Subject: Picking cells for our first customers

Hello,

We are a start-up that writes picking software, and customers believe it only when they see it run. We need an enclosed picking cell, a four-axis delta robot over an infeed and a return conveyor, to lend out and to take to trade fairs. We plan on 60 a year. The first must be with users in four months, so long-lead special parts are a problem.

It has to run all day with nobody feeding it: the same parts go round and round. Visitors should also be able to lay a part of their own on the infeed from outside while it runs. Parts weigh up to 0.7 kg and have clean, flat tops. We want 25 a minute, turned to any angle and placed within 1 mm. The belts should reach 300 mm/s with 10 kg of parts on each.

Customers will fit their own grippers, so the tool flange must be ISO 9409-1-31.5, rated for 3 kg at 5 g. The robot's field is 800 mm across and 150 mm high above the belts.

With everything that sticks out, the cell may take 1.5 m by 2.0 m of floor, 2.25 m of height and 600 kg. It works indoors at up to 35 °C. Sites give us a 230 V, 32 A single-phase socket and 6 bar air in 8 mm tube.

People will lean on it. A push of 150 N on a door must not open a gap to the robot. Opening a door must stop everything, and a stop must not drop the part. Customers will later use cells in production, so guarding should meet ISO 13857.

Build cost should stay under 25,000 euros. Our builder is a small special-machine shop with two fitters and a hoist, and there is no money for moulds or dies.

Kind regards

# The design

**What the brief asks of the machine**

The hardest case for the robot is 3 kg at 5 g. With the platform, the tool and a share of the rods and shaft, about 4.3 kg moves, so the arms must give 4.3 × 5 × 9.81 = 211 N sideways and, with the weight, 4.3 × 6 × 9.81 = 253 N upward. The other demands are parts that circulate unaided, an infeed open to visitors, and a build from bought or simply made parts.

**1. A robot built from catalogue drives**

A finished delta robot would take most of the 25,000 euros. I build one from bought servos, reducers and carbon tubes instead.

- The upper arms are 280 mm and the rods 750 mm between ball centres. The shoulders lie on a 150 mm radius at a height of 1,710 mm.
- One of the hardest places is the lower edge of the field, on the far side from an arm. There 211 N sideways and 42 N of weight put (0.86 × 211 + 0.29 × 42) / 0.494 = 392 N on that arm's rod pair. At the shoulder this is 392 × 0.28 × 0.95 = 104 N m, and the inertia of arm and motor comes on top.
- A 750 W servo on a 25:1 reducer gives 56 N m rated and 160 N m peak.
- Backlash of 3 arcmin is 0.24 mm at the elbow. A 10 arcmin reducer would allow 0.8 mm, nearly the whole placing tolerance.
- Seven M6 screws hold each arm by friction: 7 × 9 kN × 0.15 × 25 mm = 236 N m.
- The 45 × 41 arm tube sees 42 MPa at peak torque where it leaves its hub (571 N × 205 mm / 2,780 mm³).

**2. Rods that come off without harm**

Captive rod ends would be tidier, but a crash would then bend something. Open sockets with acetal liners sit on 16 mm balls, and springs pull each rod pair together. In a crash they pop apart, and a fitter hooks them back on.

**3. Turning the tool without carrying its motor**

The 200 W servo and its reducer weigh 2 kg, two thirds of the payload, so they stay on the base. A telescopic shaft with two universal joints turns the tool.

- At the bottom edge of the field the joints are √(574² + 400²) = 700 mm apart, and at the top centre 424 mm. The shaft runs from 410 to 706 mm.
- The joints bend 44° at most and are free to 70°.
- Torque bends the shaft's two 12 mm side rods, which are held in a block at each end. At 6 N m each takes 150 N, at worst a third of the way along its free 324 mm: 4 × 150 × 324 / 27 = 7.2 N m, or 44 MPa. The drive's 18 N m peak gives 131 MPa, which 7075-T6 bears, as it yields at about 500 MPa. The shaft's stiffness is estimated at 136 N m/rad, so the tool lags by 2.5° at 6 N m.

**4. A frame that stands still**

Bolted aluminium profile of the same size has a third of steel's modulus, and its joints would need checking after every journey. Welded 80 × 6 steel tube is cheaper and stiffer. Taking the four posts as held at both ends, their stiffness is 48 × 210,000 × 1.54 million / 1,665³ = 3,360 N/mm. So 211 N moves the roof 0.06 mm, before the braces help.

Welding pulls the roof out of flat, so the robot's seat is faced, drilled and reamed in the finished frame.

**5. Parts that find their own way back**

A level return belt would need a powered cross conveyor to reach the infeed. I let the return belt climb at 15° over 700 mm, which raises it 181 mm, and a chute does the rest. At 31° parts slide as long as friction stays below 0.6. The chute's lip reaches 23 mm over the infeed belt.

- On the climb, 10 kg needs 98 × (0.26 + 0.29) = 54 N at a friction of 0.3, or 1.0 N m at the 18 mm roller. The 60 W gearmotor gives 2.7 N m.
- The infeed could end inside the guards, but then visitors would have to open a door. It stands 490 mm out through a window in the front guard.
- A lit hood with opal sides, under a camera on a mast, softens the hall's lighting on the parts that the camera sees.

**6. Doors that people lean on**

The guards are clear polycarbonate, 5 mm where fixed and 8 mm for doors. A 5 mm sheet closes the roof, because the elbows rise to about 1.9 m, within reach over the guards. A clear 25 mm rib along each free edge makes that edge 33 mm deep, so a leaf can give that far before the 4 mm slot between the leaves widens. Coded switches sit at both free corners of each leaf. The cabinet's key locks alone would stop nothing, so each side's locked leaf has a switch too, on 8 mm spacers that clear the door's flange.

When a stop comes, the arms halt on their path within 0.1 s and the brakes close at 0.2 s. The vacuum valve is normally open, so the cup keeps its part.

**7. Cables, air and heat**

Motor cables rise in one rear post and encoder cables in the other. They cross inside the roof beams and drop through the hanger. Plugged draw holes lie over the bends. The vacuum tube has separate slack at the shoulder, elbow and platform.

Drives and controls stand on a backplate under the deck. A 100 m³/h filter fan carries off about 330 W for a 10 K rise.

**Making, at 60 a year**

- Frame: sawn and drilled tube, jig welded, ground flush under the roof sheet and powder coated.
- Panels, cabinet doors, deck, chute and sheet-metal brackets: laser cut, and bent where needed. Steel, aluminium or stainless, with no tools to pay for.
- Guards and roof sheet: routed polycarbonate. The fixed ones have oversize holes, so that the sheet can grow.
- Switch spacers: sawn and drilled aluminium bar.
- Robot pieces: milled or turned, mostly from aluminium; the rod springs are wound. Bores that must line up are cut in one set-up.
- Conveyors and hood: slotted aluminium profile, sawn and drilled, with milled end blocks and turned rollers.
- Belt covers: sintered nylon powder, since a mould is ruled out.
- Bought: servos, reducers, universal joints, gearmotors, bearings, carbon tubes, belts, switches, camera and all electrics except one small interface board, which is our own.

**Assembly and service**

1. Weld and coat the frame, then fit the feet.
2. Fit the floor, profile ring, backplate and control station, then the deck.
3. Build base, drives and hanger on the bench and hoist them to the roof plate.
4. Bolt on the arms, hang the shaft and platform, and hook on the rods.
5. Build each conveyor on the bench and stand it on the deck.
6. Add hood, mast, camera and chute.
7. Fit panels, guards and doors, pull the cables, screw on the roof sheet, and test earth and stops.

A shoulder motor comes off with the robot in place, because the reducer's clamp screw is reached from below. The conveyor belts are laced and are changed in place.

**Check against the brief**

- Floor 1.5 × 2.0 m: met without the tunnel, 1.31 × 1.78 m over handles, buttons, infeed, air tube and mains cord, without the loose mains plug. If the tunnel lengthens the infeed, 0.22 m is left for it.
- Height 2.25 m: met, 2.01 m.
- Mass 600 kg: estimated at 530 kg, of which the 80 mm tube is about 250 kg; to be weighed.
- Flange: the ISO pattern is met. For 3 kg at 5 g the drives give 160 N m against about 104 N m plus inertia; heating, and whether the sprung rod joints stay seated, are to be tested.
- Parts of 0.7 kg: the 60 mm cup should hold about 75 N sideways, against 34 N at 5 g; to be tested. With this cup 3 kg may move only at 1 g, and faster work needs a larger gripper.
- Running unfed: provided by the climbing belt and the chute; jams are to be tested.
- Visitors' own parts: missed until the tunnel's length is set. The infeed reaches 490 mm outside, but the tunnel must leave room there to lay a part.
- 25 parts a minute: 2.4 s each, of which two 480 mm paths at 1 m/s take about 1 s. Whether the rest is enough for ramps, gripping and releasing is to be tested.
- Placing within 1 mm, at any angle: to be tested. The tool must settle after a turn, because the shaft winds up.
- Field 800 × 150 mm: the linkage covers it, since the shoulders stay within +38° to −70.5° and their stops allow +40° to −72°, but the hood and the climbing belt occupy part of the front, and a tunnel that runs on inside takes more. Missed there. The buyer must say whether the field may lose that part, as freeing it means a new layout.
- Belts at 300 mm/s with 10 kg: met, π × 36 × 200 / 60 = 377 mm/s.
- 150 N on a door: about 17 mm of give estimated at the handle, against 33 mm; to be tested.
- Stop on opening a door: provided by switches on the four guard doors and on each cabinet side's locked leaf. The guard doors have no locks, so stopping time against reach is to be tested. In the 0.1 s halt a hand at 1.6 m/s covers 160 mm, and the platform comes within some 120 mm of a door, so these doors need locks that hold until the arms stand still. Missed there. Where the locks sit, and what releases them after a stop and in a power cut, is to be worked out.
- No dropped part: provided by the valve; to be tested.
- ISO 13857: missed. The visitors' window lets an arm in, and the field starts some 200 mm behind it. Before any visitor comes near, a tunnel over both belts and the chute must close it; its length and opening are to be worked out from the tallest part, and may lengthen the infeed. A mouth over 20 mm high must lie 850 mm from the robot, but 490 mm outside, 120 mm inside and the 220 mm of floor left make 830 mm, without room to lay a part, so such a tunnel must also run on inside the cell. The roof is closed by its clear sheet.
- 35 °C: cabinet temperature to be tested, and so is that of the motors under the closed roof.
- Supply: mains met, 3 kW is 13 A, or 22 A at the drives' power factor of about 0.6, against 32 A. Air met: the regulator's two ports are G1/4, so a push-in fitting in each takes the 8 mm tube.
- 25,000 euros: not costed; a priced parts list with the shop's hours is still to be drawn up. The robot from bought drives, the welded tube frame, the gravity return and the absence of moulds serve it.
- Four months: not planned in detail; suppliers must first give delivery times for servos, reducers and carbon tubes. Catalogue drives and untooled parts serve it.

**Still open**

Not yet in the model that follows:

- Holding up release: the tunnel, the door locks and the buyer's answer on the field.

design.py (build123d, millimetres) builds the pieces and their assembly, and ends with product, the parts list, where each made piece names the folder of its shop programs. Its other words: bodies: what moves as one, the first standing still; joins: how the copies of a body hold; joints: a tree, each at 0 in the pose drawn; loops: pins that close a linkage; couples: gears, screws, belts and cables; springs: their two ends; cables: drawn only; order: each copy with the way it comes from, and how far; show: about six seconds of the product at work; yearly: how many are made in a year; spec: the ratings, loads, sizes and flows of such a product; drives: what moves each axis; tools: tool points with their payload. Part 1 of 6:

FILE: design.py
"""Enclosed picking cell: a four-axis delta robot in a welded frame, over an infeed and a return conveyor."""
import math
from collections import defaultdict, namedtuple

from build123d import *


# ---------------------------------------------------------------- frame
CELL, HEIGHT = 1200, 2000
TUBE, TUBE_WALL, TUBE_R = 80, 6, 9
FOOT_H, FOOT_PLATE_T, CAP_T = 100, 16, 6
SILL_TOP, DECK_TOP, DECK_T = 255, 690, 6
BRACE, BRACE_WALL, BRACE_R, BRACE_RUN, BRACE_ANGLE = 50, 3, 5, 275, 60
BEAM_X, CROSS_BEAM_Y = 110, 100
ROOF_PLATE_L, ROOF_PLATE_T, ROOF_PLATE_PROUD, ROOF_HOLE = 200, 19, 2, 70  # faced after welding, below the beams
CABLE_HOLE, CABLE_LOW_Z, CABLE_LOW_Y, WIRE_HOLE, DRAW_HOLE = 32, 400, 10, 16, 50
EARTH_IN, EARTH_Z, SILL_EARTH_AT, DECK_EARTH_AT, FLANGE_STUD_IN = 15, 500, 200, (450, 440), 10.5
HALF = CELL / 2
POST_C = HALF - TUBE / 2
INNER = HALF - TUBE
ROOF = HEIGHT - TUBE
ROOF_C = HEIGHT - TUBE / 2
ROBOT_SEAT = ROOF - ROOF_PLATE_PROUD
POST_FOOT = FOOT_H + FOOT_PLATE_T
RING_TOP = DECK_TOP - DECK_T

# ---------------------------------------------------------------- aluminium profiles with 8 mm slots
Profile = namedtuple("Profile", "size lip floor room")
P30, P40 = Profile(30, 2.2, 9, 16.5), Profile(40, 4, 12, 20)
SLOT_W, PROFILE_R, CORE_TAP = 8.2, 2, 20
BRACKET, BRACKET_W, BRACKET_T, BRACKET_HOLE = 28, 20, 4, 18
RING_Z = RING_TOP - P40.size / 2
BEARERS_Y = (10, 230)  # across the ring, under the deck's seam and under the conveyors' legs

# ---------------------------------------------------------------- cabinet and guards
GAP, SHIM = 2, 1
PANEL_T, PANEL_DEPTH, PANEL_SCREW_IN, PANEL_SCREW_Z = 1.5, 25, 16, (310, 590)
PANEL_H = RING_TOP - P40.size - SILL_TOP - 2 * GAP
PANEL_Z = SILL_TOP + GAP + PANEL_H / 2
VENT, VENT_CUT, VENT_Z, VENT_SLOTS, VENT_PITCH = 148.5, 125, 372, 10, 12
DOOR_W, DOOR_DEPTH = INNER - 2 * GAP, 18
HINGE_H, HINGE_LEAF, HINGE_T, HINGE_OUT, HINGE_KNUCKLE, HINGE_HOLE, HINGE_PITCH = 60, 25, 5, 6, 11, 16, 36
HINGE_Y = INNER - GAP / 2
CABINET_HINGES, GUARD_HINGES = (320, 578), (810, 1800)
LOCK_Y, LOCK_Z, LOCK_D, LOCK_HANDLE = 48, 430, 20, 66
GUARD_T, GUARD_DOOR_T, GUARD_IN, GUARD_HOLE, GUARD_SLEEVE = 5, 8, 3, 10, 8
GUARD_H = ROOF - DECK_TOP - 2 * GAP
GUARD_Z = (ROOF + DECK_TOP) / 2
WINDOW_X, WINDOW_Z = (-345, 270), (820, 1240)
ROOF_SHEET_EDGE, ROOF_SHEET_NOTCH, ROOF_SHEET_SCREWS = 590, 64, (-400, 0, 400)
CLIP, CLIP_W, CLIP_T, CLIP_HOLE, CLIP_X = 32, 25, 3, 22, (-492, 0, 492)
CLIP_Y = HALF - GUARD_IN - GUARD_T
RIB_W, RIB_DEEP = 20, 25  # along each guard door's free edge
HANDLE_D, HANDLE_PITCH, HANDLE_OUT, HANDLE_Y, HANDLE_Z = 8, 128, 36, 35, 1305
CATCH_L, CATCH_W, CATCH_H, CATCH_PITCH, CATCH_Y, ACTUATOR_H, ACTUATOR_T = 46, 16, 16, 34, 38, 22, 10
CATCH_X = HALF - GUARD_DOOR_T - ACTUATOR_T - CATCH_W / 2
SWITCH_SPACER_T, CABINET_SWITCH_Y = 8, 66  # the spacers keep a cabinet door's switch and actuator clear of its flange
CABINET_SWITCH_X, CABINET_SWITCH_Z = HALF - PANEL_T - SWITCH_SPACER_T - ACTUATOR_T - CATCH_W / 2, SILL_TOP + SWITCH_SPACER_T + CATCH_H / 2
HOOK_Y, HOOK_Z, HOOK_WIRE, HOOK_PAD = -581, 1468, 4, (18, 36, 2)
HOOK_PATH = [(0, 0), (6, 0), (36, -22), (46, -7), (35, 2)]  # out from the post, and up
FLOOR_T, FLOOR_HALF, FLOOR_SCREW, FLOOR_SCREW_AT, FLOOR_FLANGE, FLOOR_R = 2, 565, 550, 300, 25, 4
DECK_SCREW_X, DECK_SCREW_Y = 300, 150
MULLION_W, MULLION_DEEP, MAGNET_D, MAGNET_Y = 50, 10, 16, 14
MULLION_IN = DOOR_DEPTH + GAP + SHIM
DOOR_LIP_L, DOOR_LIP_REACH, DOOR_LIP_DEEP, DOOR_LIP_AT = 130, 40, 16, 105  # from the door's middle

# ---------------------------------------------------------------- delta robot
SHOULDER_R, SHOULDER_Z, UPPER_ARM, FOREARM, PLATFORM_R, BALL_SPAN = 150, 1710, 280, 750, 55, 90
ARM_AZIMUTHS = (340, 100, 220)
ARM_POSE = (10, 5, -16)  # above level
# The work space takes +38 to -70.5. The upper stop keeps the rear elbow off the roof beam, the lower one the platform off the guards
ARM_UP, ARM_DOWN, OVERRUN_UP, OVERRUN_DOWN = 40, -72, 0.5, 2
BASE_Z, BASE_T, BASE_R, BASE_BORE, BASE_EDGE, BASE_CORNER = 1785, 35, 186, 110, 4, 12
LOBE_W, LOBE_FROM, LOBE_TO = 160, 30, 190
POCKET_W, POCKET_FROM, POCKET_DEPTH = 120, 140, 25
HANGER_D, HANGER_WAIST, HANGER_FLANGE = 200, 170, 15
HANGER_PCD = 136
HANGER_H = ROBOT_SEAT - BASE_Z - BASE_T
# Along a shoulder axis, from the arm's plane toward the motor.
HUB_HALF, HUB_R, HUB_NECK, HUB_LENGTH, HUB_SINK = 25, 35, 26, 75, 32
DRIVE_BRACKET_Z, DRIVE_BRACKET_T, DRIVE_BRACKET_R = 35, 20, 70
DRIVE_BRACKET_HALF = BASE_Z - SHOULDER_Z
BRACKET_SCREWS, BRACKET_DOWELS, TIE_SCREW_X = (-50, 0, 50), (-32, 32), -60
BUFFER_D, BUFFER_BORE, BUFFER_L, UPPER_BUFFER_R, LOWER_BUFFER_R, STOP_PIN = 24, 11.6, 30, 64, 67, 12
MASTER_PIN, MASTER_AT = 6, 58
# Planetary reducer, size 90; its output flange is ISO 9409-1-50.
REDUCER_PILOT, REDUCER_FLANGE, REDUCER_FLANGE_T, REDUCER_PCD, REDUCER_BODY, REDUCER_END = 90, 118, 7, 109, 94, 143
OUTPUT_D, OUTPUT_PCD, OUTPUT_RECESS, OUTPUT_SPIGOT = 63, 50, 31.5, 4
SHOULDER_RATIO, WRIST_RATIO = 25, 10
Servo = namedtuple("Servo", "size pilot pcd shaft stub stator brake encoder")
SERVO_750, SERVO_200 = Servo(80, 70, 90, 19, 35, 80, 30, 25), Servo(60, 50, 70, 14, 30, 72, 0, 24)
SERVO_FLANGE, PLUG, PLUG_H = 8, 18, 14
ARM_TUBE, ARM_TUBE_BORE, ARM_TUBE_FROM, ARM_PIN = 45, 41, 38, 58
PLUG_NOSE, PLUG_NOSE_L, PLUG_CONE, PLUG_COLLAR, PLUG_SPIGOT, PLUG_BORE, PLUG_BORE_L = 26, 25, 65, 68, 30, 25, 50
ELBOW_SHAFT, STUD_SEAT = 16, 25
BALL, STUD_NECK, STUD_COLLAR, STUD_FLATS, STUD_THREAD = 16, 7.5, 14, 12, 12
STUD_L = BALL_SPAN / 2 - STUD_SEAT
ROD, ROD_BORE, ROD_OFFSET = 14, 12, 3
SOCKET_R, SOCKET_NECK, SOCKET_NECK_L, SOCKET_CONE, SOCKET_L, SOCKET_SPIGOT = 12.5, 10, 19, 26, 58, 25
SOCKET_MOUTH, SOCKET_BACK, SOCKET_FLAT, SOCKET_EYE, LINER_D, LINER_L = 4.2, 7, 17, 8, 19, 8.7
LINER_PAST, LIP_D, LIP_L = 0.2, 17, 1.2  # the liner's full wall goes so far past the ball's equator; a thin lip stands on it
SPRING_AT, SPRING_X, SPRING_D, SPRING_WIRE, SPRING_COILS, SPRING_FREE = 51, 11.5, 8, 1.2, 41, 64
SPRING_PIN, SPRING_PIN_L = 4, 32
SPOT_FACE, SPOT_FACE_DEEP = 6, 2.5  # where the spring pin's hole starts, off the socket's axis
GLUE, SLIP, NECK_BLEND, LEAD_IN = 0.1, 0.03, 1.5, 0.5
BUSH_PRESS, JOURNAL_PRESS, LINER_PRESS = 0.06, 0.07, 0.09  # on the diameter
BALL_PLAY = 0.02  # left in a liner once it is pressed in
BUSH_PLAY = 0.09  # left in a bush once it is pressed in; the rod's hard coat takes 0.025 of it
# Fourth axis.
TIE_T, TIE_R, TIE_ARM = 8, 42, 24
WRIST_PILOT, WRIST_PCD, WRIST_BODY, WRIST_L, WRIST_SHAFT = 40, 52, 60, 85, 14
CARDAN_Z, CARDAN_D, CARDAN_FORK, CARDAN_L, CARDAN_PIN_AT = 1602, 25, 14, 28, 21
CARDAN_CROSS, CARDAN_EAR, CARDAN_TRUNNION = 17, 9, 5  # narrow ears on a wide cross, free to 70 degrees
SHAFT, CENTRE_ROD, SIDE_ROD, SIDE_ROD_X, BUSH_WALL = 12, 14, 12, 20, 1
SLIDE_BLOCK_L, SLIDE_BLOCK_W, SLIDE_BLOCK_H, SHAFT_SHORTEST = 60, 24, 12, 410
SHAFT_BUFFER_D, SHAFT_BUFFER_L, SHAFT_OVERRUN = 20, 8, 5
CROSS_PIN = 4
TIE_Z = SHOULDER_Z - DRIVE_BRACKET_HALF
# Platform and tool, from the plane of the lower balls
LUG_HALF, LUG_END, PLATFORM_FLAT, PLATFORM_HUB, PLATFORM_LIP, PLATFORM_CORNER = 8, 63, 36, 46, 2, 7
BEARING_D, BEARING_W, BEARING_RING, BEARING_CLEAR = 28, 8, 16, 23  # 6001-2RS
# Only the ring that turns against its load is tight.
BEARING_JOURNAL, BEARING_HOUSING = SHAFT + 0.005, BEARING_D + 0.01  # k5 and H7, where the shaft turns
BEARING_AXLE, BEARING_SEAT = SHAFT - 0.01, BEARING_D - 0.02  # g6 and N7, where the roller turns
FEED_HALF, SEAL_AT, SEAL_GROOVE, SEAL_W, SEAL_BORE, SEAL_CORD, AIR_BORE = 7, 4.2, 9.6, 2, 9.5, 1.5, 4
BEARING_CAP_T, BEARING_CAP_PCD, SPACER_L = 2, 37, 3
TOOL_FLANGE, TOOL_FLANGE_T, TOOL_PCD, TOOL_RECESS, TOOL_RECESS_L = 40, 10, 31.5, 20, 5  # ISO 9409-1-31.5-4-M5
HOLDER_T, HOLDER_D, HOLDER_L, CUP_D, CUP_L = 6, 16, 18, 60, 30
G18, G18_PITCH, G18_DRILL = 9.728, 0.907, 8.8  # G1/8
G14, G14_PITCH = 13.157, 1.337  # G1/4
PLATFORM_TOP = FEED_HALF + BEARING_W
TOOL_FACE = -PLATFORM_TOP - SPACER_L - TOOL_FLANGE_T
LOWER_CARDAN = PLATFORM_TOP + SPACER_L + CARDAN_L

# ---------------------------------------------------------------- conveyors
Conveyor = namedtuple("Conveyor", "x gap profile tail")
INFEED, RETURN = Conveyor(-115, 250, P40, 520), Conveyor(160, 150, P30, 390)
AXIS_Z, INFEED_HEAD, KNEE_Y, INCLINE, INCLINE_L = 886, -1068, 25, 15, 700
ROLLER_D, ROLLER_BORE, ROLLER_SIDE, CROWN, CROWN_L, BELT_T, BELT_SIDE = 36, 26, 5, 0.2, 30, 1.5, 7
BLOCK_H, BLOCK_NOSE, BLOCK_BACK, BLOCK_R = 40, 22, 35, 8
TONGUE_T, TONGUE_H, TONGUE_FROM, TONGUE_TO, TONGUE_SCREWS = 8, 26, 27, 84, (50, 72)
AXLE_IN, TRACK_OUT, TRACK_IN = 7, 4, 8  # past the head's screw, which tracks the belt; its travel outward and inward
# A jack screw in each rail's core pushes the tail block out along the slot, from a gap of 9 to 30, to tension the belt
TAIL_GAP, JACK_L, JACK_HEAD, JACK_FLATS, JACK_TAP = 13, 35, 5.3, 13, 32
# The tail block's shoe lies under the rail, outside the belt's loop, and is clamped from below; its edge stands in, clear of the legs
SHOE_T, SHOE_TO, SHOE_IN, SHOE_BLEND, SHOE_SCREWS = 8, 110, 2, 6.5, (78, 100)
HEAD_SHOE_TO, HEAD_SHOE_SCREWS = 100, (50, 90)  # under the return conveyor's head
END_CAP_T, END_CAP_PEG, END_CAP_PRESS = 2, 8, 0.08  # on the legs
JOURNAL_PLUG, JOURNAL_L, SHORT_JOURNAL_L, JOURNAL_FLAT, END_PLAY = 25, 70, 12, 5, 0.3
BAR_W, BAR_H, BAR_SCREW_IN, BED_T, BED_END, BED_KNEE = 16, 30, 32, 3, 27, 12
INFEED_BARS, FLAT_BARS, INCLINE_BARS = (-940, -620, -100, 370), (100, 265), (110, 580)
INFEED_LEGS, INCLINE_LEG_Y = (-450, 450), -450
FLAT_LEGS = (135, 235)  # from the knee
KNEE_T, KNEE_MARGIN, KNEE_SCREWS, SNUB_DROP = 4, 13, (40, 62), 22
WHEEL_D, WHEEL_W, WHEEL_PIN = 40, 16, 8
MOTOR_DROP, MOTOR_PLATE_T, MOTOR_PLATE_W, MOTOR_PLATE_UP, COVER_DEEP, COVER_WALL = 105, 6, 90, 28, 38, 2.5
GEARMOTOR, GEARMOTOR_PCD, GEARMOTOR_L, MOTOR_SLIDE = 80, 94, 150, 3
PULLEY_D, PULLEY_TEETH, PULLEY_W, PULLEY_AT, DRIVE_BELT_W, DRIVE_BELT_T = 37, 24, 22, 9, 9, 1.7  # HTD 330-5M-9
CHUTE_T, CHUTE_SLOPE, CHUTE_WALL, CHUTE_BACK_WALL, CHUTE_FRONT, CHUTE_REAR, CHUTE_SHORT, CHUTE_LONG = 2, 31, 26, 42, -1045, -680, 145, 305
CHUTE_X, CHUTE_Z, CHUTE_BRACKET_Y, CHUTE_BRACKET_L, CHUTE_BRACKET_LEG, CHUTE_BRACKET_T = -20, 908, -850, 130, 40, 4
APRON_SLOPE, APRON_LOW, APRON_HIGH, APRON_IN, APRON_TIP, APRON_RELIEF = 38, 130, 285, 5, 18, 3  # its fold's ends, up the chute

# ---------------------------------------------------------------- vision hood and camera mast
HOOD_FRONT, HOOD_REAR, HOOD_TOP, HOOD_SIDE_Z = -563, -255, 1268, 1222
HOOD_PLATE_W, HOOD_PLATE_H, HOOD_PLATE_T, HOOD_PLATE_SCREWS = 330, 282, 1.5, (15, 145, 267)
PANE_T = 6
DIMMER_AT, DIMMER_L, DIMMER_W, DIMMER_H = (410, -490), 150, 80, 46
MAST_Y, MAST_TOP = -440, 1690
CAMERA_W, CAMERA_DEEP, CAMERA_H, CAMERA_X, CAMERA_DROP, LENS_D, LENS_L = 44, 36, 54, -135, 6, 32, 48
CAMERA_BRACKET_T, CAMERA_BRACKET_W, CAMERA_BRACKET_L, CAMERA_BRACKET_H = 3, 30, 40, 62
LIGHT_L, LIGHT_W, LIGHT_H, LIGHT_PITCH = 240, 26, 16, 220
SENSOR_Y, SENSOR_W, SENSOR_T, SENSOR_EYE = -350, 20, 12, 26  # its eye, above the rail's slot
RAIL_TOP = AXIS_Z + P40.size / 2
HOOD_HALF = (INFEED.gap + P40.size) / 2

# ---------------------------------------------------------------- electrics
BACKPLATE_X, BACKPLATE_W, BACKPLATE_H, BACKPLATE_T, BACKPLATE_FOOT, BACKPLATE_SCREWS = -175, 900, 383, 4, 60, (-390, -130, 130, 390)
DIN_W, DIN_H, DIN_L, DIN_Y, DIN_SCREWS = 35, 7.5, 780, 110, (-360, 0, 360)  # EN 60715 TH35
UPPER_ROW_Y = 284
TRAY_X, TRAY_L, TRAY_W, TRAY_H, TRAY_T, TRAY_SCREWS = -458, 860, 100, 35, 1, (-350, 350)
CABINET_FLOOR = SILL_TOP + FLOOR_T
BOARD_L, BOARD_W, BOARD_T, BOARD_HOLE_IN, BOARD_X, BOARD_POST = 140, 76, 2, 5, 250, 10
BOARD_PLUG_PITCH, BOARD_PLUG_Y = 19, 30
BOARD_OUTPUTS = ["brake 1", "brake 2", "brake 3", "valve", "blow-off", "lights"]
BUTTON_HOLE, GLAND_D, BULKHEAD_D = 22.5, 20, 14  # IEC 60947-5-1 22 mm devices
STOP_AT, RESET_AT, ISOLATOR_AT, GLAND_AT, BULKHEAD_AT = (300, 155), (220, 155), (-300, 155), (-300, -120), (300, -120)
PENDANT_AT, NETWORK_AT, REGULATOR_AT = (-120, 155), (-180, 155), (430, 10)
STATION_Y, STATION_L, STATION_DEEP, STATION_PITCH, STATION_SCREWS, STATION_LEAD, STATION_LEADS = -370, 250, 40, 50, 230, 8, (-25, 25)

X, Y, Z = Vector(1, 0, 0), Vector(0, 1, 0), Vector(0, 0, 1)
UP = (Align.CENTER, Align.CENTER, Align.MIN)
DOWN = (Align.CENTER, Align.CENTER, Align.MAX)
PITCH = {3: 0.5, 4: 0.7, 5: 0.8, 6: 1, 8: 1.25, 10: 1.5, 12: 1.75, 16: 2, 14: 1, 20: 1.5, 22: 1, G18: G18_PITCH, G14: G14_PITCH}
TAP_DRILL = {3: 2.5, 4: 3.3, 5: 4.2, 6: 5, 8: 6.8, 10: 8.5, 12: 10.2, 16: 14, G18: G18_DRILL}
CLEARANCE = {3: 3.4, 4: 4.5, 5: 5.5, 6: 6.6, 8: 9, 10: 11, 12: 13.5}
COUNTERBORE = {4: 8, 5: 10, 6: 11, 8: 14, 10: 18}
CAP_HEAD = {3: (5.5, 2.5), 4: (7, 3), 5: (8.5, 4), 6: (10, 5), 8: (13, 6), 10: (16, 8), 12: (18, 10)}
BUTTON_HEAD = {4: (7.6, 2.2, 2.5), 5: (9.5, 2.75, 3), 6: (10.5, 3.3, 4), 8: (14, 4.4, 5)}
SUNK_HEAD = 2.24  # ISO 10642, in diameters


# ================================================================ features
def sin(a):
    return math.sin(math.radians(a))


def cos(a):
    return math.cos(math.radians(a))


def tan(a):
    return math.tan(math.radians(a))


def polar(r, a, z=0):
    return Vector(r * cos(a), r * sin(a), z)


def on(at, z=Z, x=None):
    """The place at a point, with its z and x along these directions."""
    return Plane(origin=at, z_dir=z, x_dir=x).location


Bore = namedtuple("Bore", "kind at along d depth through head sink", defaults=(True, 0, 0))


def plain(at, along, d, depth, through=True):
    return Bore("plain", Vector(at), along, d, depth, through)


def clear(at, along, m, depth, sink=0):
    """A screw's clearance hole, counterbored if it has a sink."""
    return Bore("plain", Vector(at), along, CLEARANCE[m], depth, True, COUNTERBORE[m] if sink else 0, sink)


def sunk(at, along, m, depth):
    return Bore("sunk", Vector(at), along, CLEARANCE[m], depth, True, SUNK_HEAD * m)


def tapped(at, along, m, depth, through=False):
    return Bore("tapped", Vector(at), along, m, depth, through)


def reamed(at, along, d, depth, through=False):
    return Bore("reamed", Vector(at), along, d, depth, through)


def pilot(hole):
    """Diameter and depth of the drill that goes before a tap or reamer."""
    if hole.kind == "tapped":
        return TAP_DRILL[hole.d], hole.depth + (0 if hole.through else 3 * PITCH[hole.d])
    return round(hole.d, 1) - 0.15, hole.depth + (0 if hole.through else 1)


def drill(holes, pilots=True):
    """Cuts holes into the piece that is being built."""
    for hole in holes:
        with Locations(on(hole.at, hole.along)):
            Cylinder(hole.d / 2, hole.depth, align=UP, mode=Mode.SUBTRACT)
            if pilots and hole.kind in ("tapped", "reamed") and not hole.through:
                Cylinder(pilot(hole)[0] / 2, pilot(hole)[1], align=UP, mode=Mode.SUBTRACT)
            if hole.kind == "sunk":
                Cone(hole.head / 2, hole.d / 2, (hole.head - hole.d) / 2, align=UP, mode=Mode.SUBTRACT)
            elif hole.head:
                Cylinder(hole.head / 2, hole.sink, align=UP, mode=Mode.SUBTRACT)


def lead_in(at, along, d):
    """Chamfers the mouth of a seat."""
    with Locations(on(at, along)):
        Cone(d / 2 + LEAD_IN, d / 2, LEAD_IN, align=UP, mode=Mode.SUBTRACT)


def half_section(points):
    """Half the section of a round piece about z, through (radius, z); a third number reaches that point by an arc of this radius."""
    with BuildSketch(Plane.XZ) as section:
        with BuildLine():
            for a, b in zip(points, points[1:] + points[:1]):
                RadiusArc(a[:2], b[:2], b[2]) if len(b) > 2 else Line(a[:2], b[:2])
        make_face()
    return section.sketch


def ball_on_neck(r, neck):
    """Half section of a ball at the origin, from its pole at -z to the blend into a neck of that radius."""
    reach, out = r + NECK_BLEND, neck + NECK_BLEND
    up = math.sqrt(reach**2 - out**2)
    return [(0, -r), (r, 0, -r), (out * r / reach, up * r / reach, -r), (neck, up, NECK_BLEND)]


def disc(d, z0, z1, mode=Mode.ADD, at=(0, 0)):
    with Locations((*at, z0)):
        Cylinder(d / 2, z1 - z0, align=UP, mode=mode)


def block(x0, x1, y0, y1, z0, z1, mode=Mode.ADD):
    with Locations(((x0 + x1) / 2, (y0 + y1) / 2, (z0 + z1) / 2)):
        Box(abs(x1 - x0), abs(y1 - y0), abs(z1 - z0), mode=mode)


# A flange on the edge from start to end, with the sheet on its left; leg: the flat beyond the bend; corner: its radius;
# gable: the corners, along the edge and outward, of a shape that stands on the leg.
Fold = namedtuple("Fold", "start end angle leg corner gable", defaults=(0, ()))


def fold(folds, t):
    """Adds flanges, bent up at an inside radius of one thickness, to a sheet that lies from z = 0 to t."""
    for start, end, angle, leg, corner, gable in folds:
        edge = Vector(end) - Vector(start)
        out = edge.normalized().cross(Z)
        way, (inside, outside) = Vector(cos(angle), sin(angle)), (Vector(r * sin(angle), 2 * t - r * cos(angle)) for r in (t, 2 * t))
        with BuildSketch(Plane(origin=start, x_dir=out, z_dir=-edge)) as section:
            with BuildLine():
                RadiusArc((0, 0), outside, -2 * t)
                Polyline(outside, outside + way * leg, inside + way * leg, inside)
                RadiusArc(inside, (0, t), t)
                Line((0, t), (0, 0))
            make_face()
        flange = extrude(section.sketch, amount=edge.length, dir=edge.normalized(), mode=Mode.PRIVATE)
        if corner:
            tips = flange.faces().sort_by(Axis((0, 0, 0), out * cos(angle) + Z * sin(angle)))[-1].edges().sort_by(SortBy.LENGTH)[:2]
            flange = flange.fillet(corner, tips)
        add(flange)
        if gable:
            root, onward = outside + way * leg, out * cos(angle) + Z * sin(angle)
            with BuildSketch(Plane(origin=Vector(start) + out * root.X + Z * root.Y, x_dir=edge, z_dir=edge.cross(onward))) as shape:
                Polygon((0, 0), (edge.length, 0), *gable[::-1], align=None)
            extrude(shape.sketch, amount=t, dir=onward.cross(edge).normalized())


def pan_folds(w, h, depth, t):
    """Four flanges round a panel that is w by h outside."""
    x, y = w / 2 - 2 * t, h / 2 - 2 * t
    corners = [(-x, -y), (x, -y), (x, y), (-x, y)]
    return [Fold(a, b, 90, depth - 2 * t) for a, b in zip(corners, corners[1:] + corners[:1])]


def tube_section(size, wall, r):
    with BuildSketch() as section:
        RectangleRounded(size, size, r)
        RectangleRounded(size - 2 * wall, size - 2 * wall, r - wall, mode=Mode.SUBTRACT)
    return section.sketch


def slot_points(profile):
    """One T-slot in the face at +x."""
    face, lip, floor = (profile.size / 2 - depth for depth in (0, profile.lip, profile.floor))
    root = floor - 1.5
    side = [(face, SLOT_W / 2), (lip, SLOT_W / 2), (lip, profile.room / 2), (floor + profile.room / 2 - root, profile.room / 2), (floor, root)]
    return [(x, -y) for x, y in side] + side[::-1]


def profile_section(profile):
    with BuildSketch() as section:
        RectangleRounded(profile.size, profile.size, PROFILE_R)
        with PolarLocations(0, 4):
            Polygon(*slot_points(profile)[::-1], align=None, mode=Mode.SUBTRACT)
        Circle(TAP_DRILL[8] / 2, mode=Mode.SUBTRACT)
    return section.sketch


def core_thread(z, way, depth=CORE_TAP):
    return Bore("core", Vector(0, 0, z), way, 8, depth)


def through_profile(profile, z, along, m):
    """A screw's way across a profile; its head sinks to the floor of the slot."""
    return clear(Vector(0, 0, z) - along * (profile.size / 2), along, m, profile.size, profile.floor)


# ================================================================ standard parts
def make_cap_screw(m, length):
    head, key = CAP_HEAD[m]
    with BuildPart() as screw:
        revolve(half_section([(0, -length), (0.4 * m, -length), (m / 2, 0.1 * m - length), (m / 2, 0), (head / 2, 0), (head / 2, 0.9 * m), (0.45 * head, m), (0, m)]))
        with BuildSketch(Plane.XY.offset(m)):
            RegularPolygon(key / 2, 6, major_radius=False)
        extrude(amount=-0.55 * m, mode=Mode.SUBTRACT)
    return screw.part


def make_button_screw(m, length):
    head, high, key = BUTTON_HEAD[m]
    with BuildPart() as screw:
        revolve(half_section([(0, -length), (0.4 * m, -length), (m / 2, 0.1 * m - length), (m / 2, 0), (head / 2, 0), (head / 2, 0.15 * high), (0.62 * key, high, -0.6 * head), (0, high)]))
        with BuildSketch(Plane.XY.offset(high)):
            RegularPolygon(key / 2, 6, major_radius=False)
        extrude(amount=-0.6 * high, mode=Mode.SUBTRACT)
    return screw.part


def make_sunk_screw(m, length):
    with BuildPart() as screw:
        revolve(half_section([(0, -length), (0.4 * m, -length), (m / 2, 0.1 * m - length), (m / 2, (1 - SUNK_HEAD) * m / 2), (SUNK_HEAD * m / 2, 0), (0, 0)]))
        with BuildSketch():
            RegularPolygon(BUTTON_HEAD[m][2] / 2, 6, major_radius=False)
        extrude(amount=-0.44 * m, mode=Mode.SUBTRACT)
    return screw.part


def make_hex_screw(m, length, flats, high):
    with BuildPart() as screw:
        with BuildSketch():
            RegularPolygon(flats / 2, 6, major_radius=False)
        extrude(amount=high)
        revolve(half_section([(0, -length), (0.4 * m, -length), (m / 2, 0.1 * m - length), (m / 2, 0), (0, 0)]))
    return screw.part


def make_set_screw(m, length):
    with BuildPart() as screw:
        revolve(half_section([(0, -length), (0.38 * m, -length), (m / 2, 0.12 * m - length), (m / 2, 0), (0, 0)]))
        with BuildSketch():
            RegularPolygon(m / 4, 6, major_radius=False)
        extrude(amount=-0.45 * m, mode=Mode.SUBTRACT)
    return screw.part


def make_dowel(d, length):
    with BuildPart() as dowel:
        Cylinder(d / 2, length, align=UP)
        chamfer(dowel.edges().filter_by(GeomType.CIRCLE), 0.1 * d)
    return dowel.part


DIAMOND_SHANK, DIAMOND_SHANK_L = {5: 4, 6: 6}, {5: 6, 6: 10}  # by the head's size
DIAMOND_LAND, DIAMOND_RELIEF = 0.25, 30  # a land's width is in diameters


def make_diamond_pin(d):
    """The shank lies toward +z. The head, one diameter long, bears only on two lands at +y and -y: it clocks a piece, and gives 0.06 each way along x."""
    head, shank, length = (d - SLIP) / 2, (DIAMOND_SHANK[d] - SLIP) / 2, DIAMOND_SHANK_L[d]
    waist, step = d / 2 * (DIAMOND_LAND + tan(DIAMOND_RELIEF)), [(shank, 0)] * (shank < head)
    with BuildPart() as pin:
        revolve(half_section([(0, -d), (head - LEAD_IN, -d), (head, LEAD_IN - d), (head, 0), *step, (shank, length - LEAD_IN), (shank - LEAD_IN, length), (0, length)]))
        with BuildSketch():
            Circle(d)
            Polygon((waist, 0), (0, waist / tan(DIAMOND_RELIEF)), (-waist, 0), (0, -waist / tan(DIAMOND_RELIEF)), align=None, mode=Mode.SUBTRACT)
        extrude(amount=-d, mode=Mode.SUBTRACT)
    return pin.part


def make_roll_pin(length):
    with BuildPart() as pin:
        add(make_dowel(CROSS_PIN, length))
        disc(0.6 * CROSS_PIN, 0, length, Mode.SUBTRACT)
        block(0, CROSS_PIN, -0.15, 0.15, 0, length, Mode.SUBTRACT)
    return pin.part


CLINCH_HOLE, STUD_HOLE, LUG_T, LUG_MOUTH, WIDE_WASHER_T, TOOTHED_WASHER_T = 6.4, 5, 1, Vector(17, 0, 2.5), 1.2, 0.6  # all for M5


def make_clinch_nut():
    with BuildPart() as nut:
        disc(8.7, 0, 2)
        disc(CLINCH_HOLE, -0.9, 0)
        disc(5, -1, 2, Mode.SUBTRACT)
    return nut.part


def make_clinch_stud():
    with BuildPart() as stud:
        Cylinder(STUD_HOLE / 2, 12, align=UP)
        chamfer(stud.edges().sort_by(Axis.Z)[-1], 0.6)
    return stud.part


def make_earth_lug():
    """Ring terminal; its wire leaves along +x."""
    with BuildPart() as lug:
        disc(10, 0, LUG_T)
        block(0, LUG_MOUTH.X, -2, 2, 0, LUG_T)
        block(7, LUG_MOUTH.X, -LUG_MOUTH.Z, LUG_MOUTH.Z, 0, 2 * LUG_MOUTH.Z)
        disc(5.3, 0, LUG_T, Mode.SUBTRACT)
    return lug.part


def make_toothed_washer():
    """DIN 6797 A, as it lies with its teeth pressed flat."""
    with BuildPart() as washer:
        with BuildSketch():
            Circle(5)
            Circle(5.3 / 2, mode=Mode.SUBTRACT)
            with PolarLocations(5, 8):
                Rectangle(2.4, 1.2, mode=Mode.SUBTRACT)
        extrude(amount=TOOTHED_WASHER_T)
    return washer.part


def make_nut(m, flats, high):
    with BuildPart() as nut:
        with BuildSketch():
            RegularPolygon(flats / 2, 6, major_radius=False)
            Circle(m / 2, mode=Mode.SUBTRACT)
        extrude(amount=high)
    return nut.part


NUT_L, NUT_W, NUT_T, NUT_NECK = 15.4, 7.8, 4, 1.8


def make_slot_nut(m):
    """Hammer nut for an 8 mm slot, which runs along y; z = 0 bears on the lips."""
    with BuildPart() as nut:
        with BuildSketch(Plane.XZ):
            Polygon((-NUT_L / 2, 0), (-NUT_L / 2, -1.5), (2.5 - NUT_L / 2, -NUT_T), (NUT_L / 2 - 2.5, -NUT_T), (NUT_L / 2, -1.5), (NUT_L / 2, 0), align=None)
        extrude(amount=NUT_W / 2, both=True)
        with BuildSketch():
            SlotOverall(NUT_L, NUT_W)
        extrude(amount=-NUT_T, mode=Mode.INTERSECT)
        disc(NUT_W, 0, NUT_NECK)
        disc(m, -NUT_T, NUT_NECK, Mode.SUBTRACT)
    return nut.part


BRACKET_HOLES = [clear((BRACKET_HOLE, 0, BRACKET_T), -Z, 6, BRACKET_T), clear((BRACKET_T, 0, BRACKET_HOLE), -X, 6, BRACKET_T)]


def make_angle_bracket():
    with BuildPart() as bracket:
        with BuildSketch(Plane.XZ):
            Polygon((0, 0), (BRACKET, 0), (BRACKET, BRACKET_T), (BRACKET_T, BRACKET), (0, BRACKET), align=None)
        extrude(amount=BRACKET_W / 2, both=True)
        block(BRACKET_T, BRACKET, 2.5 - BRACKET_W / 2, BRACKET_W / 2 - 2.5, BRACKET_T, BRACKET, Mode.SUBTRACT)
        drill(BRACKET_HOLES)
    return bracket.part


def make_sleeve(d, bore, length):
    """A bearing ring, plain bush or length of tube."""
    with BuildPart() as sleeve:
        with BuildSketch():
            Circle(d / 2)
            Circle(bore / 2, mode=Mode.SUBTRACT)
        extrude(amount=length)
    return sleeve.part


def make_bush(rod):
    """As it is bought: pressing it in closes its bore by the interference."""
    return make_sleeve(rod + 2 * BUSH_WALL + BUSH_PRESS, rod + BUSH_PRESS + BUSH_PLAY, SLIDE_BLOCK_H)


def make_o_ring():
    with BuildPart() as ring:
        Torus((SEAL_BORE + SEAL_CORD) / 2, SEAL_CORD / 2)
    return ring.part


# ================================================================ welded frame
def post_earth_holes(hand):
    """One beside the door, one beside the panel"""
    return [tapped((hand * EARTH_IN, TUBE / 2, EARTH_Z), -Y, 5, TUBE_WALL, True), tapped((hand * TUBE / 2, EARTH_IN, EARTH_Z), X * -hand, 5, TUBE_WALL, True)]


def post_holes(hand):
    """hand 1: the door hangs on the face at -x and the panel meets the face at +x; hand -1 is its mirror."""
    face, inward = hand * TUBE / 2, X * hand
    hinges = [z + dz for z in CABINET_HINGES + GUARD_HINGES for dz in (-HINGE_PITCH / 2, HINGE_PITCH / 2)]
    bracket = P40.size - TUBE / 2 + BRACKET_HOLE
    return [
        *[tapped((-face, POST_C - HINGE_Y - HINGE_HOLE, z), inward, 5, TUBE_WALL, True) for z in hinges],
        *[tapped((face, PANEL_SCREW_IN - TUBE / 2, z), -inward, 5, TUBE_WALL, True) for z in PANEL_SCREW_Z],
        tapped((face, POST_C - CLIP_Y + CLIP_HOLE, GUARD_Z), -inward, 5, TUBE_WALL, True),
        tapped((face, bracket, RING_Z), -inward, 6, TUBE_WALL, True),
        tapped((hand * bracket, TUBE / 2, RING_Z), -Y, 6, TUBE_WALL, True),
        *post_earth_holes(hand),
        plain((face, CABLE_LOW_Y, CABLE_LOW_Z), -inward, CABLE_HOLE, TUBE_WALL),  # cable ways, which also vent the weldment
        plain((face, 0, ROOF_C), -inward, CABLE_HOLE, TUBE_WALL),
        plain((0, TUBE / 2, ROOF_C), -Y, WIRE_HOLE, TUBE_WALL),
    ]


def make_post(hand):
    with BuildPart() as post:
        extrude(Pos(0, 0, POST_FOOT) * tube_section(TUBE, TUBE_WALL, TUBE_R), amount=HEIGHT - CAP_T - POST_FOOT)
        drill(post_holes(hand))
    return post.part


def make_post_a():
    return make_post(1)


def make_post_b():
    return make_post(-1)


# Rails lie along their z; +y is up and +x looks into the cell.
ROOF_SHEET_THREADS = [tapped((0, TUBE / 2, z), -Y, 5, TUBE_WALL, True) for z in ROOF_SHEET_SCREWS]
END_RAIL_HOLES = [
    *ROOF_SHEET_THREADS,
    *[tapped((POST_C - CLIP_Y + CLIP_HOLE, -TUBE / 2, z), Y, 5, TUBE_WALL, True) for z in CLIP_X],
    *[plain((TUBE / 2, 0, z), -X, CABLE_HOLE, TUBE_WALL) for z in (-BEAM_X, BEAM_X)],
    *[plain((0, TUBE / 2, z), -Y, DRAW_HOLE, TUBE_WALL) for z in (-BEAM_X, BEAM_X)],  # to draw the cables round the corner
]
SIDE_RAIL_HOLES = [
    *ROOF_SHEET_THREADS,
    *[tapped((POST_C - CATCH_X, -TUBE / 2, s * CATCH_Y + dz), Y, 4, TUBE_WALL, True) for s in (-1, 1) for dz in (-CATCH_PITCH / 2, CATCH_PITCH / 2)],
    plain((0, -TUBE / 2, 0), Y, WIRE_HOLE, TUBE_WALL),
]
FLOOR_SCREWS = (-FLOOR_SCREW_AT, FLOOR_SCREW_AT)
SILL_VENT, SILL_EARTH = plain((0, -TUBE / 2, 0), Y, 6, TUBE_WALL), tapped((EARTH_IN, TUBE / 2, SILL_EARTH_AT), -Y, 5, TUBE_WALL, True)
SIDE_SILL_HOLES = [SILL_VENT, SILL_EARTH, *[tapped((POST_C - CABINET_SWITCH_X, TUBE / 2, dz - CABINET_SWITCH_Y), -Y, 4, TUBE_WALL, True) for dz in (-CATCH_PITCH / 2, CATCH_PITCH / 2)]]
END_SILL_HOLES = [SILL_VENT, *[tapped((POST_C - FLOOR_SCREW, TUBE / 2, z), -Y, 5, TUBE_WALL, True) for z in FLOOR_SCREWS]]
BEAM_HOLES = [plain((TUBE / 2, 0, 0), -X, CABLE_HOLE, TUBE_WALL)]
CROSS_BEAM_L = INNER - BEAM_X - TUBE / 2


def make_rail(length, holes):
    with BuildPart() as rail:
        extrude(tube_section(TUBE, TUBE_WALL, TUBE_R), amount=length / 2, both=True)
        drill(holes)
    return rail.part


def make_end_rail():
    return make_rail(2 * INNER, END_RAIL_HOLES)


def make_side_rail():
    return make_rail(2 * INNER, SIDE_RAIL_HOLES)


def make_end_sill():
    return make_rail(2 * INNER, END_SILL_HOLES)


def make_side_sill():
    return make_rail(2 * INNER, SIDE_SILL_HOLES)


def make_roof_beam():
    return make_rail(2 * INNER, BEAM_HOLES)


CROSS_BEAM_HOLES = [plain((0, TUBE / 2, 0), -Y, 6, TUBE_WALL)]  # vent


def make_cross_beam():
    return make_rail(CROSS_BEAM_L, CROSS_BEAM_HOLES)


MULLION_X, MULLION_L = HALF - MULLION_IN - MULLION_DEEP / 2, PANEL_H
MULLION_HOLES = [tapped((s * MAGNET_Y, -MULLION_DEEP / 2, LOCK_Z - SILL_TOP), Y, 5, MULLION_DEEP, True) for s in (-1, 1)]


def make_mullion():
    """The cabinet doors close against magnets on its face at -y, and the lock's cam turns in behind it."""
    with BuildPart() as mullion:
        Box(MULLION_W, MULLION_DEEP, MULLION_L, align=UP)
        drill(MULLION_HOLES)
    return mullion.part


BRACE_MID_RUN = BRACE_RUN - BRACE / 2 / sin(BRACE_ANGLE)
BRACE_L = BRACE_MID_RUN / cos(BRACE_ANGLE)
BRACE_HOLES = [plain((BRACE / 2, 0, BRACE_L / 2), -X, 6, BRACE_WALL)]  # vent


def make_brace():
    """From the post at z = 0 up to the rail; +x is the short side, toward the corner."""
    with BuildPart() as brace:
        extrude(Pos(0, 0, -BRACE) * tube_section(BRACE, BRACE_WALL, BRACE_R), amount=BRACE_L + 2 * BRACE)
        split(bisect_by=Plane(origin=(0, 0, 0), z_dir=(-sin(BRACE_ANGLE), 0, cos(BRACE_ANGLE))))
        split(bisect_by=Plane(origin=(0, 0, BRACE_L), z_dir=(-cos(BRACE_ANGLE), 0, -sin(BRACE_ANGLE))))
        drill(BRACE_HOLES)
    return brace.part


def make_post_cap():
    with BuildPart() as cap:
        with BuildSketch():
            RectangleRounded(TUBE, TUBE, TUBE_R)
            Circle(DRAW_HOLE / 2, mode=Mode.SUBTRACT)
        extrude(amount=CAP_T)
    return cap.part


FOOT_PLATE_HOLES = [tapped((0, 0, FOOT_PLATE_T), -Z, 16, FOOT_PLATE_T, True)]


def make_foot_plate():
    with BuildPart() as plate:
        with BuildSketch():
            RectangleRounded(TUBE, TUBE, TUBE_R)
        extrude(amount=FOOT_PLATE_T)
        drill(FOOT_PLATE_HOLES)
    return plate.part


HANGER_BOLTS, HANGER_DOWELS = (45, 90, 135, 225, 270, 315), (67.5, 247.5)  # the heads stand 12 clear of the beams, for the 6 mm fillet welds
ROOF_PLATE_HOLES = [
    *[clear(polar(HANGER_PCD / 2, a, ROOF_PLATE_T), -Z, 12, ROOF_PLATE_T) for a in HANGER_BOLTS],
    *[reamed(polar(HANGER_PCD / 2, a, ROOF_PLATE_T), -Z, 10, ROOF_PLATE_T, True) for a in HANGER_DOWELS],
]


def make_roof_plate():
    with BuildPart() as plate:
        with BuildSketch():
            Rectangle(2 * BEAM_X - TUBE, ROOF_PLATE_L)
            Circle(ROOF_HOLE / 2, mode=Mode.SUBTRACT)
        extrude(amount=ROOF_PLATE_T)
        drill(ROOF_PLATE_HOLES)
    return plate.part


FOOT_D, FOOT_STEM, FOOT_NUT = 80, 135, 14.8


def make_levelling_foot():
    with BuildPart() as foot:
        revolve(half_section([(0, 0), (FOOT_D / 2, 0), (FOOT_D / 2, 6), (14, 20), (8, 20), (8, FOOT_STEM - 1), (7, FOOT_STEM), (0, FOOT_STEM)]))
        with BuildSketch(Plane.XY.offset(20)):
            RegularPolygon(9.5, 6, major_radius=False)
        extrude(amount=12)
    return foot.part


# ================================================================ robot base
def under_base(azimuth, r, t, z):
    """A point at radius r in an arm's plane, moved by t toward that arm's motor."""
    return polar(r, azimuth, z) + polar(t, azimuth - 90)


THIRDS = (0, 120, 240)
BRACKET_MID = DRIVE_BRACKET_Z + DRIVE_BRACKET_T / 2
HANGER_TOP_HOLES = [
    *[tapped(polar(HANGER_PCD / 2, a, HANGER_H), -Z, 12, 30) for a in HANGER_BOLTS],
    *[reamed(polar(HANGER_PCD / 2, a, HANGER_H), -Z, 10, 15) for a in HANGER_DOWELS],
]
BASE_BOLTS = [a + ARM_AZIMUTHS[0] for a in range(0, 360, 60)]
BASE_CLOCK = 30
HANGER_FOOT_HOLES = [*[tapped(polar(HANGER_PCD / 2, a), Z, 10, 24) for a in BASE_BOLTS], reamed(polar(HANGER_PCD / 2, ARM_AZIMUTHS[0] + BASE_CLOCK), Z, 6, 10)]
HANGER_SPIGOT, HANGER_SPIGOT_L, HANGER_BORE = BASE_BORE - 0.05, 5, 100
HANGER_WALL = [
    (HANGER_D / 2 - 1, 0), (HANGER_D / 2, 1), (HANGER_D / 2, HANGER_FLANGE), (HANGER_WAIST / 2, HANGER_FLANGE),
    (HANGER_WAIST / 2, HANGER_H - HANGER_FLANGE), (HANGER_D / 2, HANGER_H - HANGER_FLANGE), (HANGER_D / 2, HANGER_H - 1), (HANGER_D / 2 - 1, HANGER_H),
]


def make_hanger():
    with BuildPart() as hanger:
        revolve(half_section([
            (HANGER_BORE / 2, -HANGER_SPIGOT_L), (HANGER_SPIGOT / 2 - 1, -HANGER_SPIGOT_L), (HANGER_SPIGOT / 2, 1 - HANGER_SPIGOT_L), (HANGER_SPIGOT / 2, 0),
            *HANGER_WALL, (HANGER_BORE / 2, HANGER_H)]))
        drill(HANGER_TOP_HOLES + HANGER_FOOT_HOLES)
    return hanger.part


EJECTOR_AT, EJECTOR_PITCH = (160, -35), 50
BASE_HANGER_HOLES = [clear(polar(HANGER_PCD / 2, a - ARM_AZIMUTHS[0]), Z, 10, BASE_T, 11) for a in BASE_BOLTS]
BASE_BRACKET_HOLES = [[clear(under_base(a, SHOULDER_R + x, BRACKET_MID, BASE_T), -Z, 8, BASE_T, 9) for x in BRACKET_SCREWS] for a in THIRDS]
BASE_DOWEL_HOLES = [[reamed(under_base(a, SHOULDER_R + x, BRACKET_MID, 0), Z, 6, 10) for x in BRACKET_DOWELS] for a in THIRDS]
BASE_EJECTOR_HOLES = [tapped(under_base(0, EJECTOR_AT[0], EJECTOR_AT[1] + t, BASE_T), -Z, 4, 12) for t in (-EJECTOR_PITCH / 2, EJECTOR_PITCH / 2)]
BASE_CLOCK_HOLE = reamed(polar(HANGER_PCD / 2, BASE_CLOCK, BASE_T), -Z, 6, 11)
BASE_HOLES = [*BASE_HANGER_HOLES, *sum(BASE_BRACKET_HOLES + BASE_DOWEL_HOLES, []), *BASE_EJECTOR_HOLES, BASE_CLOCK_HOLE]


def base_outline():
    """A round middle with a lobe over each motor; arm 1 points along +x."""
    with BuildSketch() as outline:
        Circle(BASE_R)
        with PolarLocations(0, 3):
            with Locations((SHOULDER_R, -(LOBE_FROM + LOBE_TO) / 2)):
                Rectangle(LOBE_W, LOBE_TO - LOBE_FROM)
            with Locations((SHOULDER_R, -LOBE_TO)):
                Circle(LOBE_W / 2)
        fillet([v for v in outline.vertices() if math.hypot(v.X, v.Y) < math.hypot(SHOULDER_R + LOBE_W / 2, LOBE_FROM) + 1 and not any(
            (Vector(v.X, v.Y) - under_base(a, SHOULDER_R - LOBE_W / 2, LOBE_TO, 0)).length < 1 for a in THIRDS)], BASE_CORNER)
    return outline.sketch


def make_base():
    with BuildPart() as base:
        extrude(base_outline(), amount=BASE_T)
        fillet(base.edges().group_by(Axis.Z)[0], BASE_EDGE)
        disc(BASE_BORE, 0, BASE_T, Mode.SUBTRACT)
        with BuildSketch(Plane.XY.offset(BASE_T)):
            with PolarLocations(0, 3):
                with Locations((SHOULDER_R, -(POCKET_FROM + LOBE_TO) / 2)):
                    SlotCenterToCenter(LOBE_TO - POCKET_FROM, POCKET_W, rotation=90)
        extrude(amount=-POCKET_DEPTH, mode=Mode.SUBTRACT)
        drill(BASE_HOLES)
    return base.part


# ================================================================ shoulders: x outward, y up, z along the axis toward the motor
REDUCER_SEAT = DRIVE_BRACKET_Z + DRIVE_BRACKET_T
REDUCER_BOLTS = [22.5 + 45 * k for k in range(8)]


def buffer_hole(r, lift):
    """For the pin whose sleeve meets the hub's neck at this angle of the arm."""
    lead = math.copysign(math.degrees(math.asin((HUB_NECK + BUFFER_D / 2) / r)), lift)
    return reamed(polar(r, lift + lead, DRIVE_BRACKET_Z), Z, STOP_PIN + SLIP, DRIVE_BRACKET_T, True)


BUFFER_HOLES = [buffer_hole(UPPER_BUFFER_R, ARM_UP + OVERRUN_UP), buffer_hole(LOWER_BUFFER_R, ARM_DOWN - OVERRUN_DOWN)]

DRIVE_BRACKET_HOLES = [
    *[tapped(polar(REDUCER_PCD / 2, a, REDUCER_SEAT), -Z, 5, DRIVE_BRACKET_T, True) for a in REDUCER_BOLTS],
    *BUFFER_HOLES,
    reamed((MASTER_AT, -HUB_NECK - MASTER_PIN / 2, DRIVE_BRACKET_Z), Z, MASTER_PIN, DRIVE_BRACKET_T, True),  # laid on a pin in this hole, the arm is level: its zero
    *[tapped((x, DRIVE_BRACKET_HALF, BRACKET_MID), -Y, 8, 18) for x in BRACKET_SCREWS],
    *[reamed((x, DRIVE_BRACKET_HALF, BRACKET_MID), -Y, 6, 11) for x in BRACKET_DOWELS],
    tapped((TIE_SCREW_X, -DRIVE_BRACKET_HALF, BRACKET_MID), Y, 6, 15),
]


def make_drive_bracket():
    with BuildPart() as bracket:
        with BuildSketch(Plane.XY.offset(DRIVE_BRACKET_Z)) as outline:
            Rectangle(2 * DRIVE_BRACKET_HALF, 2 * DRIVE_BRACKET_HALF)
            fillet(outline.vertices().group_by(Axis.X)[-1].sort_by(Axis.Y)[0], DRIVE_BRACKET_R)
            Circle(REDUCER_PILOT / 2, mode=Mode.SUBTRACT)
        extrude(amount=DRIVE_BRACKET_T)
        lead_in(Z * REDUCER_SEAT, -Z, REDUCER_PILOT)
        drill(DRIVE_BRACKET_HOLES)
    return bracket.part


def motor_bolts(servo):
    return [polar(servo.pcd / 2, a) for a in range(45, 360, 90)]


def servo_outline(servo, notched=True):
    """The square of a servo's flange; behind the flange its corners are cut away for the screws."""
    with BuildSketch() as outline:
        RectangleRounded(servo.size, servo.size, 0.08 * servo.size)
        if notched:
            with Locations(*motor_bolts(servo)):
                Circle(7.5, mode=Mode.SUBTRACT)
            RegularPolygon(servo.pcd / 2 + 1, 4, major_radius=False, mode=Mode.INTERSECT)
    return outline.sketch


ADAPTER_L, CARRIER_D, CARRIER_FROM, CARRIER_TO, HUB_SLIT = 38, 76, 60, 98, 1.5
REDUCER_HOLES = [clear(polar(REDUCER_PCD / 2, a, REDUCER_SEAT + REDUCER_FLANGE_T), -Z, 5, REDUCER_FLANGE_T) for a in REDUCER_BOLTS]
REDUCER_THREADS = [tapped(p + Z * REDUCER_END, -Z, 6, 15) for p in motor_bolts(SERVO_750)]
OUTPUT_THREADS = [tapped(polar(OUTPUT_PCD / 2, a, HUB_HALF), Z, 6, 12) for a in range(45, 360, 45)]
OUTPUT_DOWEL = reamed((OUTPUT_PCD / 2, 0, HUB_HALF), Z, 6, 8)


def make_reducer_housing():
    with BuildPart() as housing:
        disc(REDUCER_PILOT - SLIP, HUB_HALF + 6, REDUCER_SEAT)
        disc(REDUCER_FLANGE, REDUCER_SEAT, REDUCER_SEAT + REDUCER_FLANGE_T)
        disc(REDUCER_BODY, REDUCER_SEAT, REDUCER_END - ADAPTER_L)
        extrude(Pos(0, 0, REDUCER_END) * servo_outline(SERVO_750, False), amount=-ADAPTER_L)
        disc(OUTPUT_D + 0.1, HUB_HALF, CARRIER_FROM, Mode.SUBTRACT)
        disc(CARRIER_D + 0.1, CARRIER_FROM - 0.05, CARRIER_TO + 0.05, Mode.SUBTRACT)
        disc(2 * SERVO_750.shaft + 0.1, CARRIER_TO, REDUCER_END, Mode.SUBTRACT)
        disc(SERVO_750.pilot, REDUCER_END - 4, REDUCER_END, Mode.SUBTRACT)
        hub_room(SERVO_750, REDUCER_END)
        drill(REDUCER_HOLES + REDUCER_THREADS, False)
    return housing.part


def make_reducer_output():
    """Planet carrier with its output flange."""
    with BuildPart() as output:
        disc(OUTPUT_D, HUB_HALF, CARRIER_FROM)
        disc(CARRIER_D, CARRIER_FROM, CARRIER_TO)
        disc(OUTPUT_RECESS, HUB_HALF, HUB_HALF + OUTPUT_SPIGOT + 2, Mode.SUBTRACT)
        disc(SERVO_750.shaft + 1, CARRIER_FROM + 10, CARRIER_TO, Mode.SUBTRACT)
        drill([*OUTPUT_THREADS, OUTPUT_DOWEL], False)
    return output.part


def hub_screw(servo):
    """Size, length and seat of the screw across the slit of a reducer's input hub."""
    m, length = (5, 14) if servo.size > 60 else (3, 8)
    return m, length, Vector(-0.76 * servo.shaft, 0.8 * m, -12)


def hub_thread(servo):
    m, length, seat = hub_screw(servo)
    return tapped((seat.X, -HUB_SLIT / 2, seat.Z), -Y, m, length, True)


def hub_room(servo, face):
    """Clears the hub's screw inside a reducer, and gives its key a way in."""
    m, _, seat = hub_screw(servo)
    disc(2.4 * servo.shaft, face - 20, face, Mode.SUBTRACT)
    drill([plain((seat.X, 0, face + seat.Z), Y, 2 * m, servo.size)])


def make_sun_shaft(servo, reach):
    """A reducer's input: a slit, keyed clamping hub for the motor's shaft, and the sun pinion. z = 0 is the motor's face."""
    m, _, seat = hub_screw(servo)
    with BuildPart() as sun:
        disc(2 * servo.shaft, -servo.stub - 6, -5)
        disc(servo.shaft, -reach, -servo.stub)
        disc(servo.shaft, -servo.stub - 1, 0, Mode.SUBTRACT)
        block(0, 0.64 * servo.shaft, -servo.shaft / 6, servo.shaft / 6, -servo.stub - 1, 0, Mode.SUBTRACT)
        block(-2 * servo.shaft, 0, -HUB_SLIT / 2, HUB_SLIT / 2, 10 - servo.stub, 0, Mode.SUBTRACT)
        drill([plain(seat, Y, CAP_HEAD[m][0] + 0.4, servo.shaft), clear(seat, -Y, m, seat.Y), hub_thread(servo)])
    return sun.part


def servo_holes(servo):
    return [clear(p + Z * SERVO_FLANGE, -Z, 6 if servo.size > 60 else 5, SERVO_FLANGE) for p in motor_bolts(servo)]


def servo_sockets(servo, side=-1):
    """Where the power and the encoder lead plug in; the angled sockets turn to either side along x."""
    return [Vector(side * PLUG / 2, (servo.size + PLUG_H) / 2, z) for z in (servo.stator - PLUG, servo.stator + servo.brake + servo.encoder / 2)]


def make_servo_stator(servo):
    """Housing and winding; z = 0 is the flange's face."""
    with BuildPart() as stator:
        extrude(servo_outline(servo, False), amount=SERVO_FLANGE)
        extrude(servo_outline(servo), amount=servo.stator)
        disc(servo.pilot - SLIP, -3, 0)
        with Locations(servo_sockets(servo)[0] + X * PLUG / 2):
            Box(PLUG, PLUG_H, PLUG)
        disc(servo.shaft + 1.1, -3, servo.stator, Mode.SUBTRACT)
        disc(0.55 * servo.size + 1, 14 - 0.05, servo.stator - 12 + 0.05, Mode.SUBTRACT)
        drill(servo_holes(servo))
    return stator.part


def make_servo_rotor(servo):
    with BuildPart() as rotor:
        disc(servo.shaft, -servo.stub, 0)
        block(0, 0.63 * servo.shaft, -servo.shaft / 6, servo.shaft / 6, 2 - servo.stub, -8)
        disc(servo.shaft + 1, -3, servo.stator + servo.brake)
        disc(0.55 * servo.size, 14, servo.stator - 12)
        if servo.brake:
            disc(0.7 * servo.size, servo.stator + 4, servo.stator + 8)
        disc(8, servo.stator, servo.stator + servo.brake + 8)
        disc(0.5 * servo.size, servo.stator + servo.brake + 8, servo.stator + servo.brake + 9)
    return rotor.part


def make_servo_brake(servo):
    with BuildPart() as brake:
        extrude(Pos(0, 0, servo.stator) * servo_outline(servo), amount=servo.brake)
        disc(servo.shaft + 2, servo.stator, servo.stator + servo.brake, Mode.SUBTRACT)
        disc(0.7 * servo.size + 2, servo.stator + 3.8, servo.stator + 8.2, Mode.SUBTRACT)
    return brake.part


def make_servo_encoder(servo):
    start = servo.stator + servo.brake
    with BuildPart() as encoder:
        extrude(Pos(0, 0, start) * servo_outline(servo), amount=servo.encoder - 4)
        with BuildSketch(Plane.XY.offset(start)):
            RectangleRounded(0.75 * servo.size, 0.75 * servo.size, 0.22 * servo.size)
        extrude(amount=servo.encoder)
        with Locations(servo_sockets(servo)[1] + X * PLUG / 2):
            Box(PLUG, PLUG_H, PLUG - 4)
        disc(0.5 * servo.size + 2, start, start + 11, Mode.SUBTRACT)
    return encoder.part


# ================================================================ arms
HUB_SCREW_HOLES = [clear((*tuple(h.at)[:2], -HUB_HALF), Z, 6, 2 * HUB_HALF, HUB_SINK + 2) for h in OUTPUT_THREADS]
HUB_HOLES = [*HUB_SCREW_HOLES, reamed(OUTPUT_DOWEL.at, -Z, DIAMOND_SHANK[6], DIAMOND_SHANK_L[6] + 1), plain((0, 0, -HUB_HALF), Z, 25, 2 * HUB_HALF + OUTPUT_SPIGOT)]
HUB_PIN_HOLE = reamed((ARM_PIN, 0, -HUB_HALF), Z, CROSS_PIN, 2 * HUB_HALF, True)
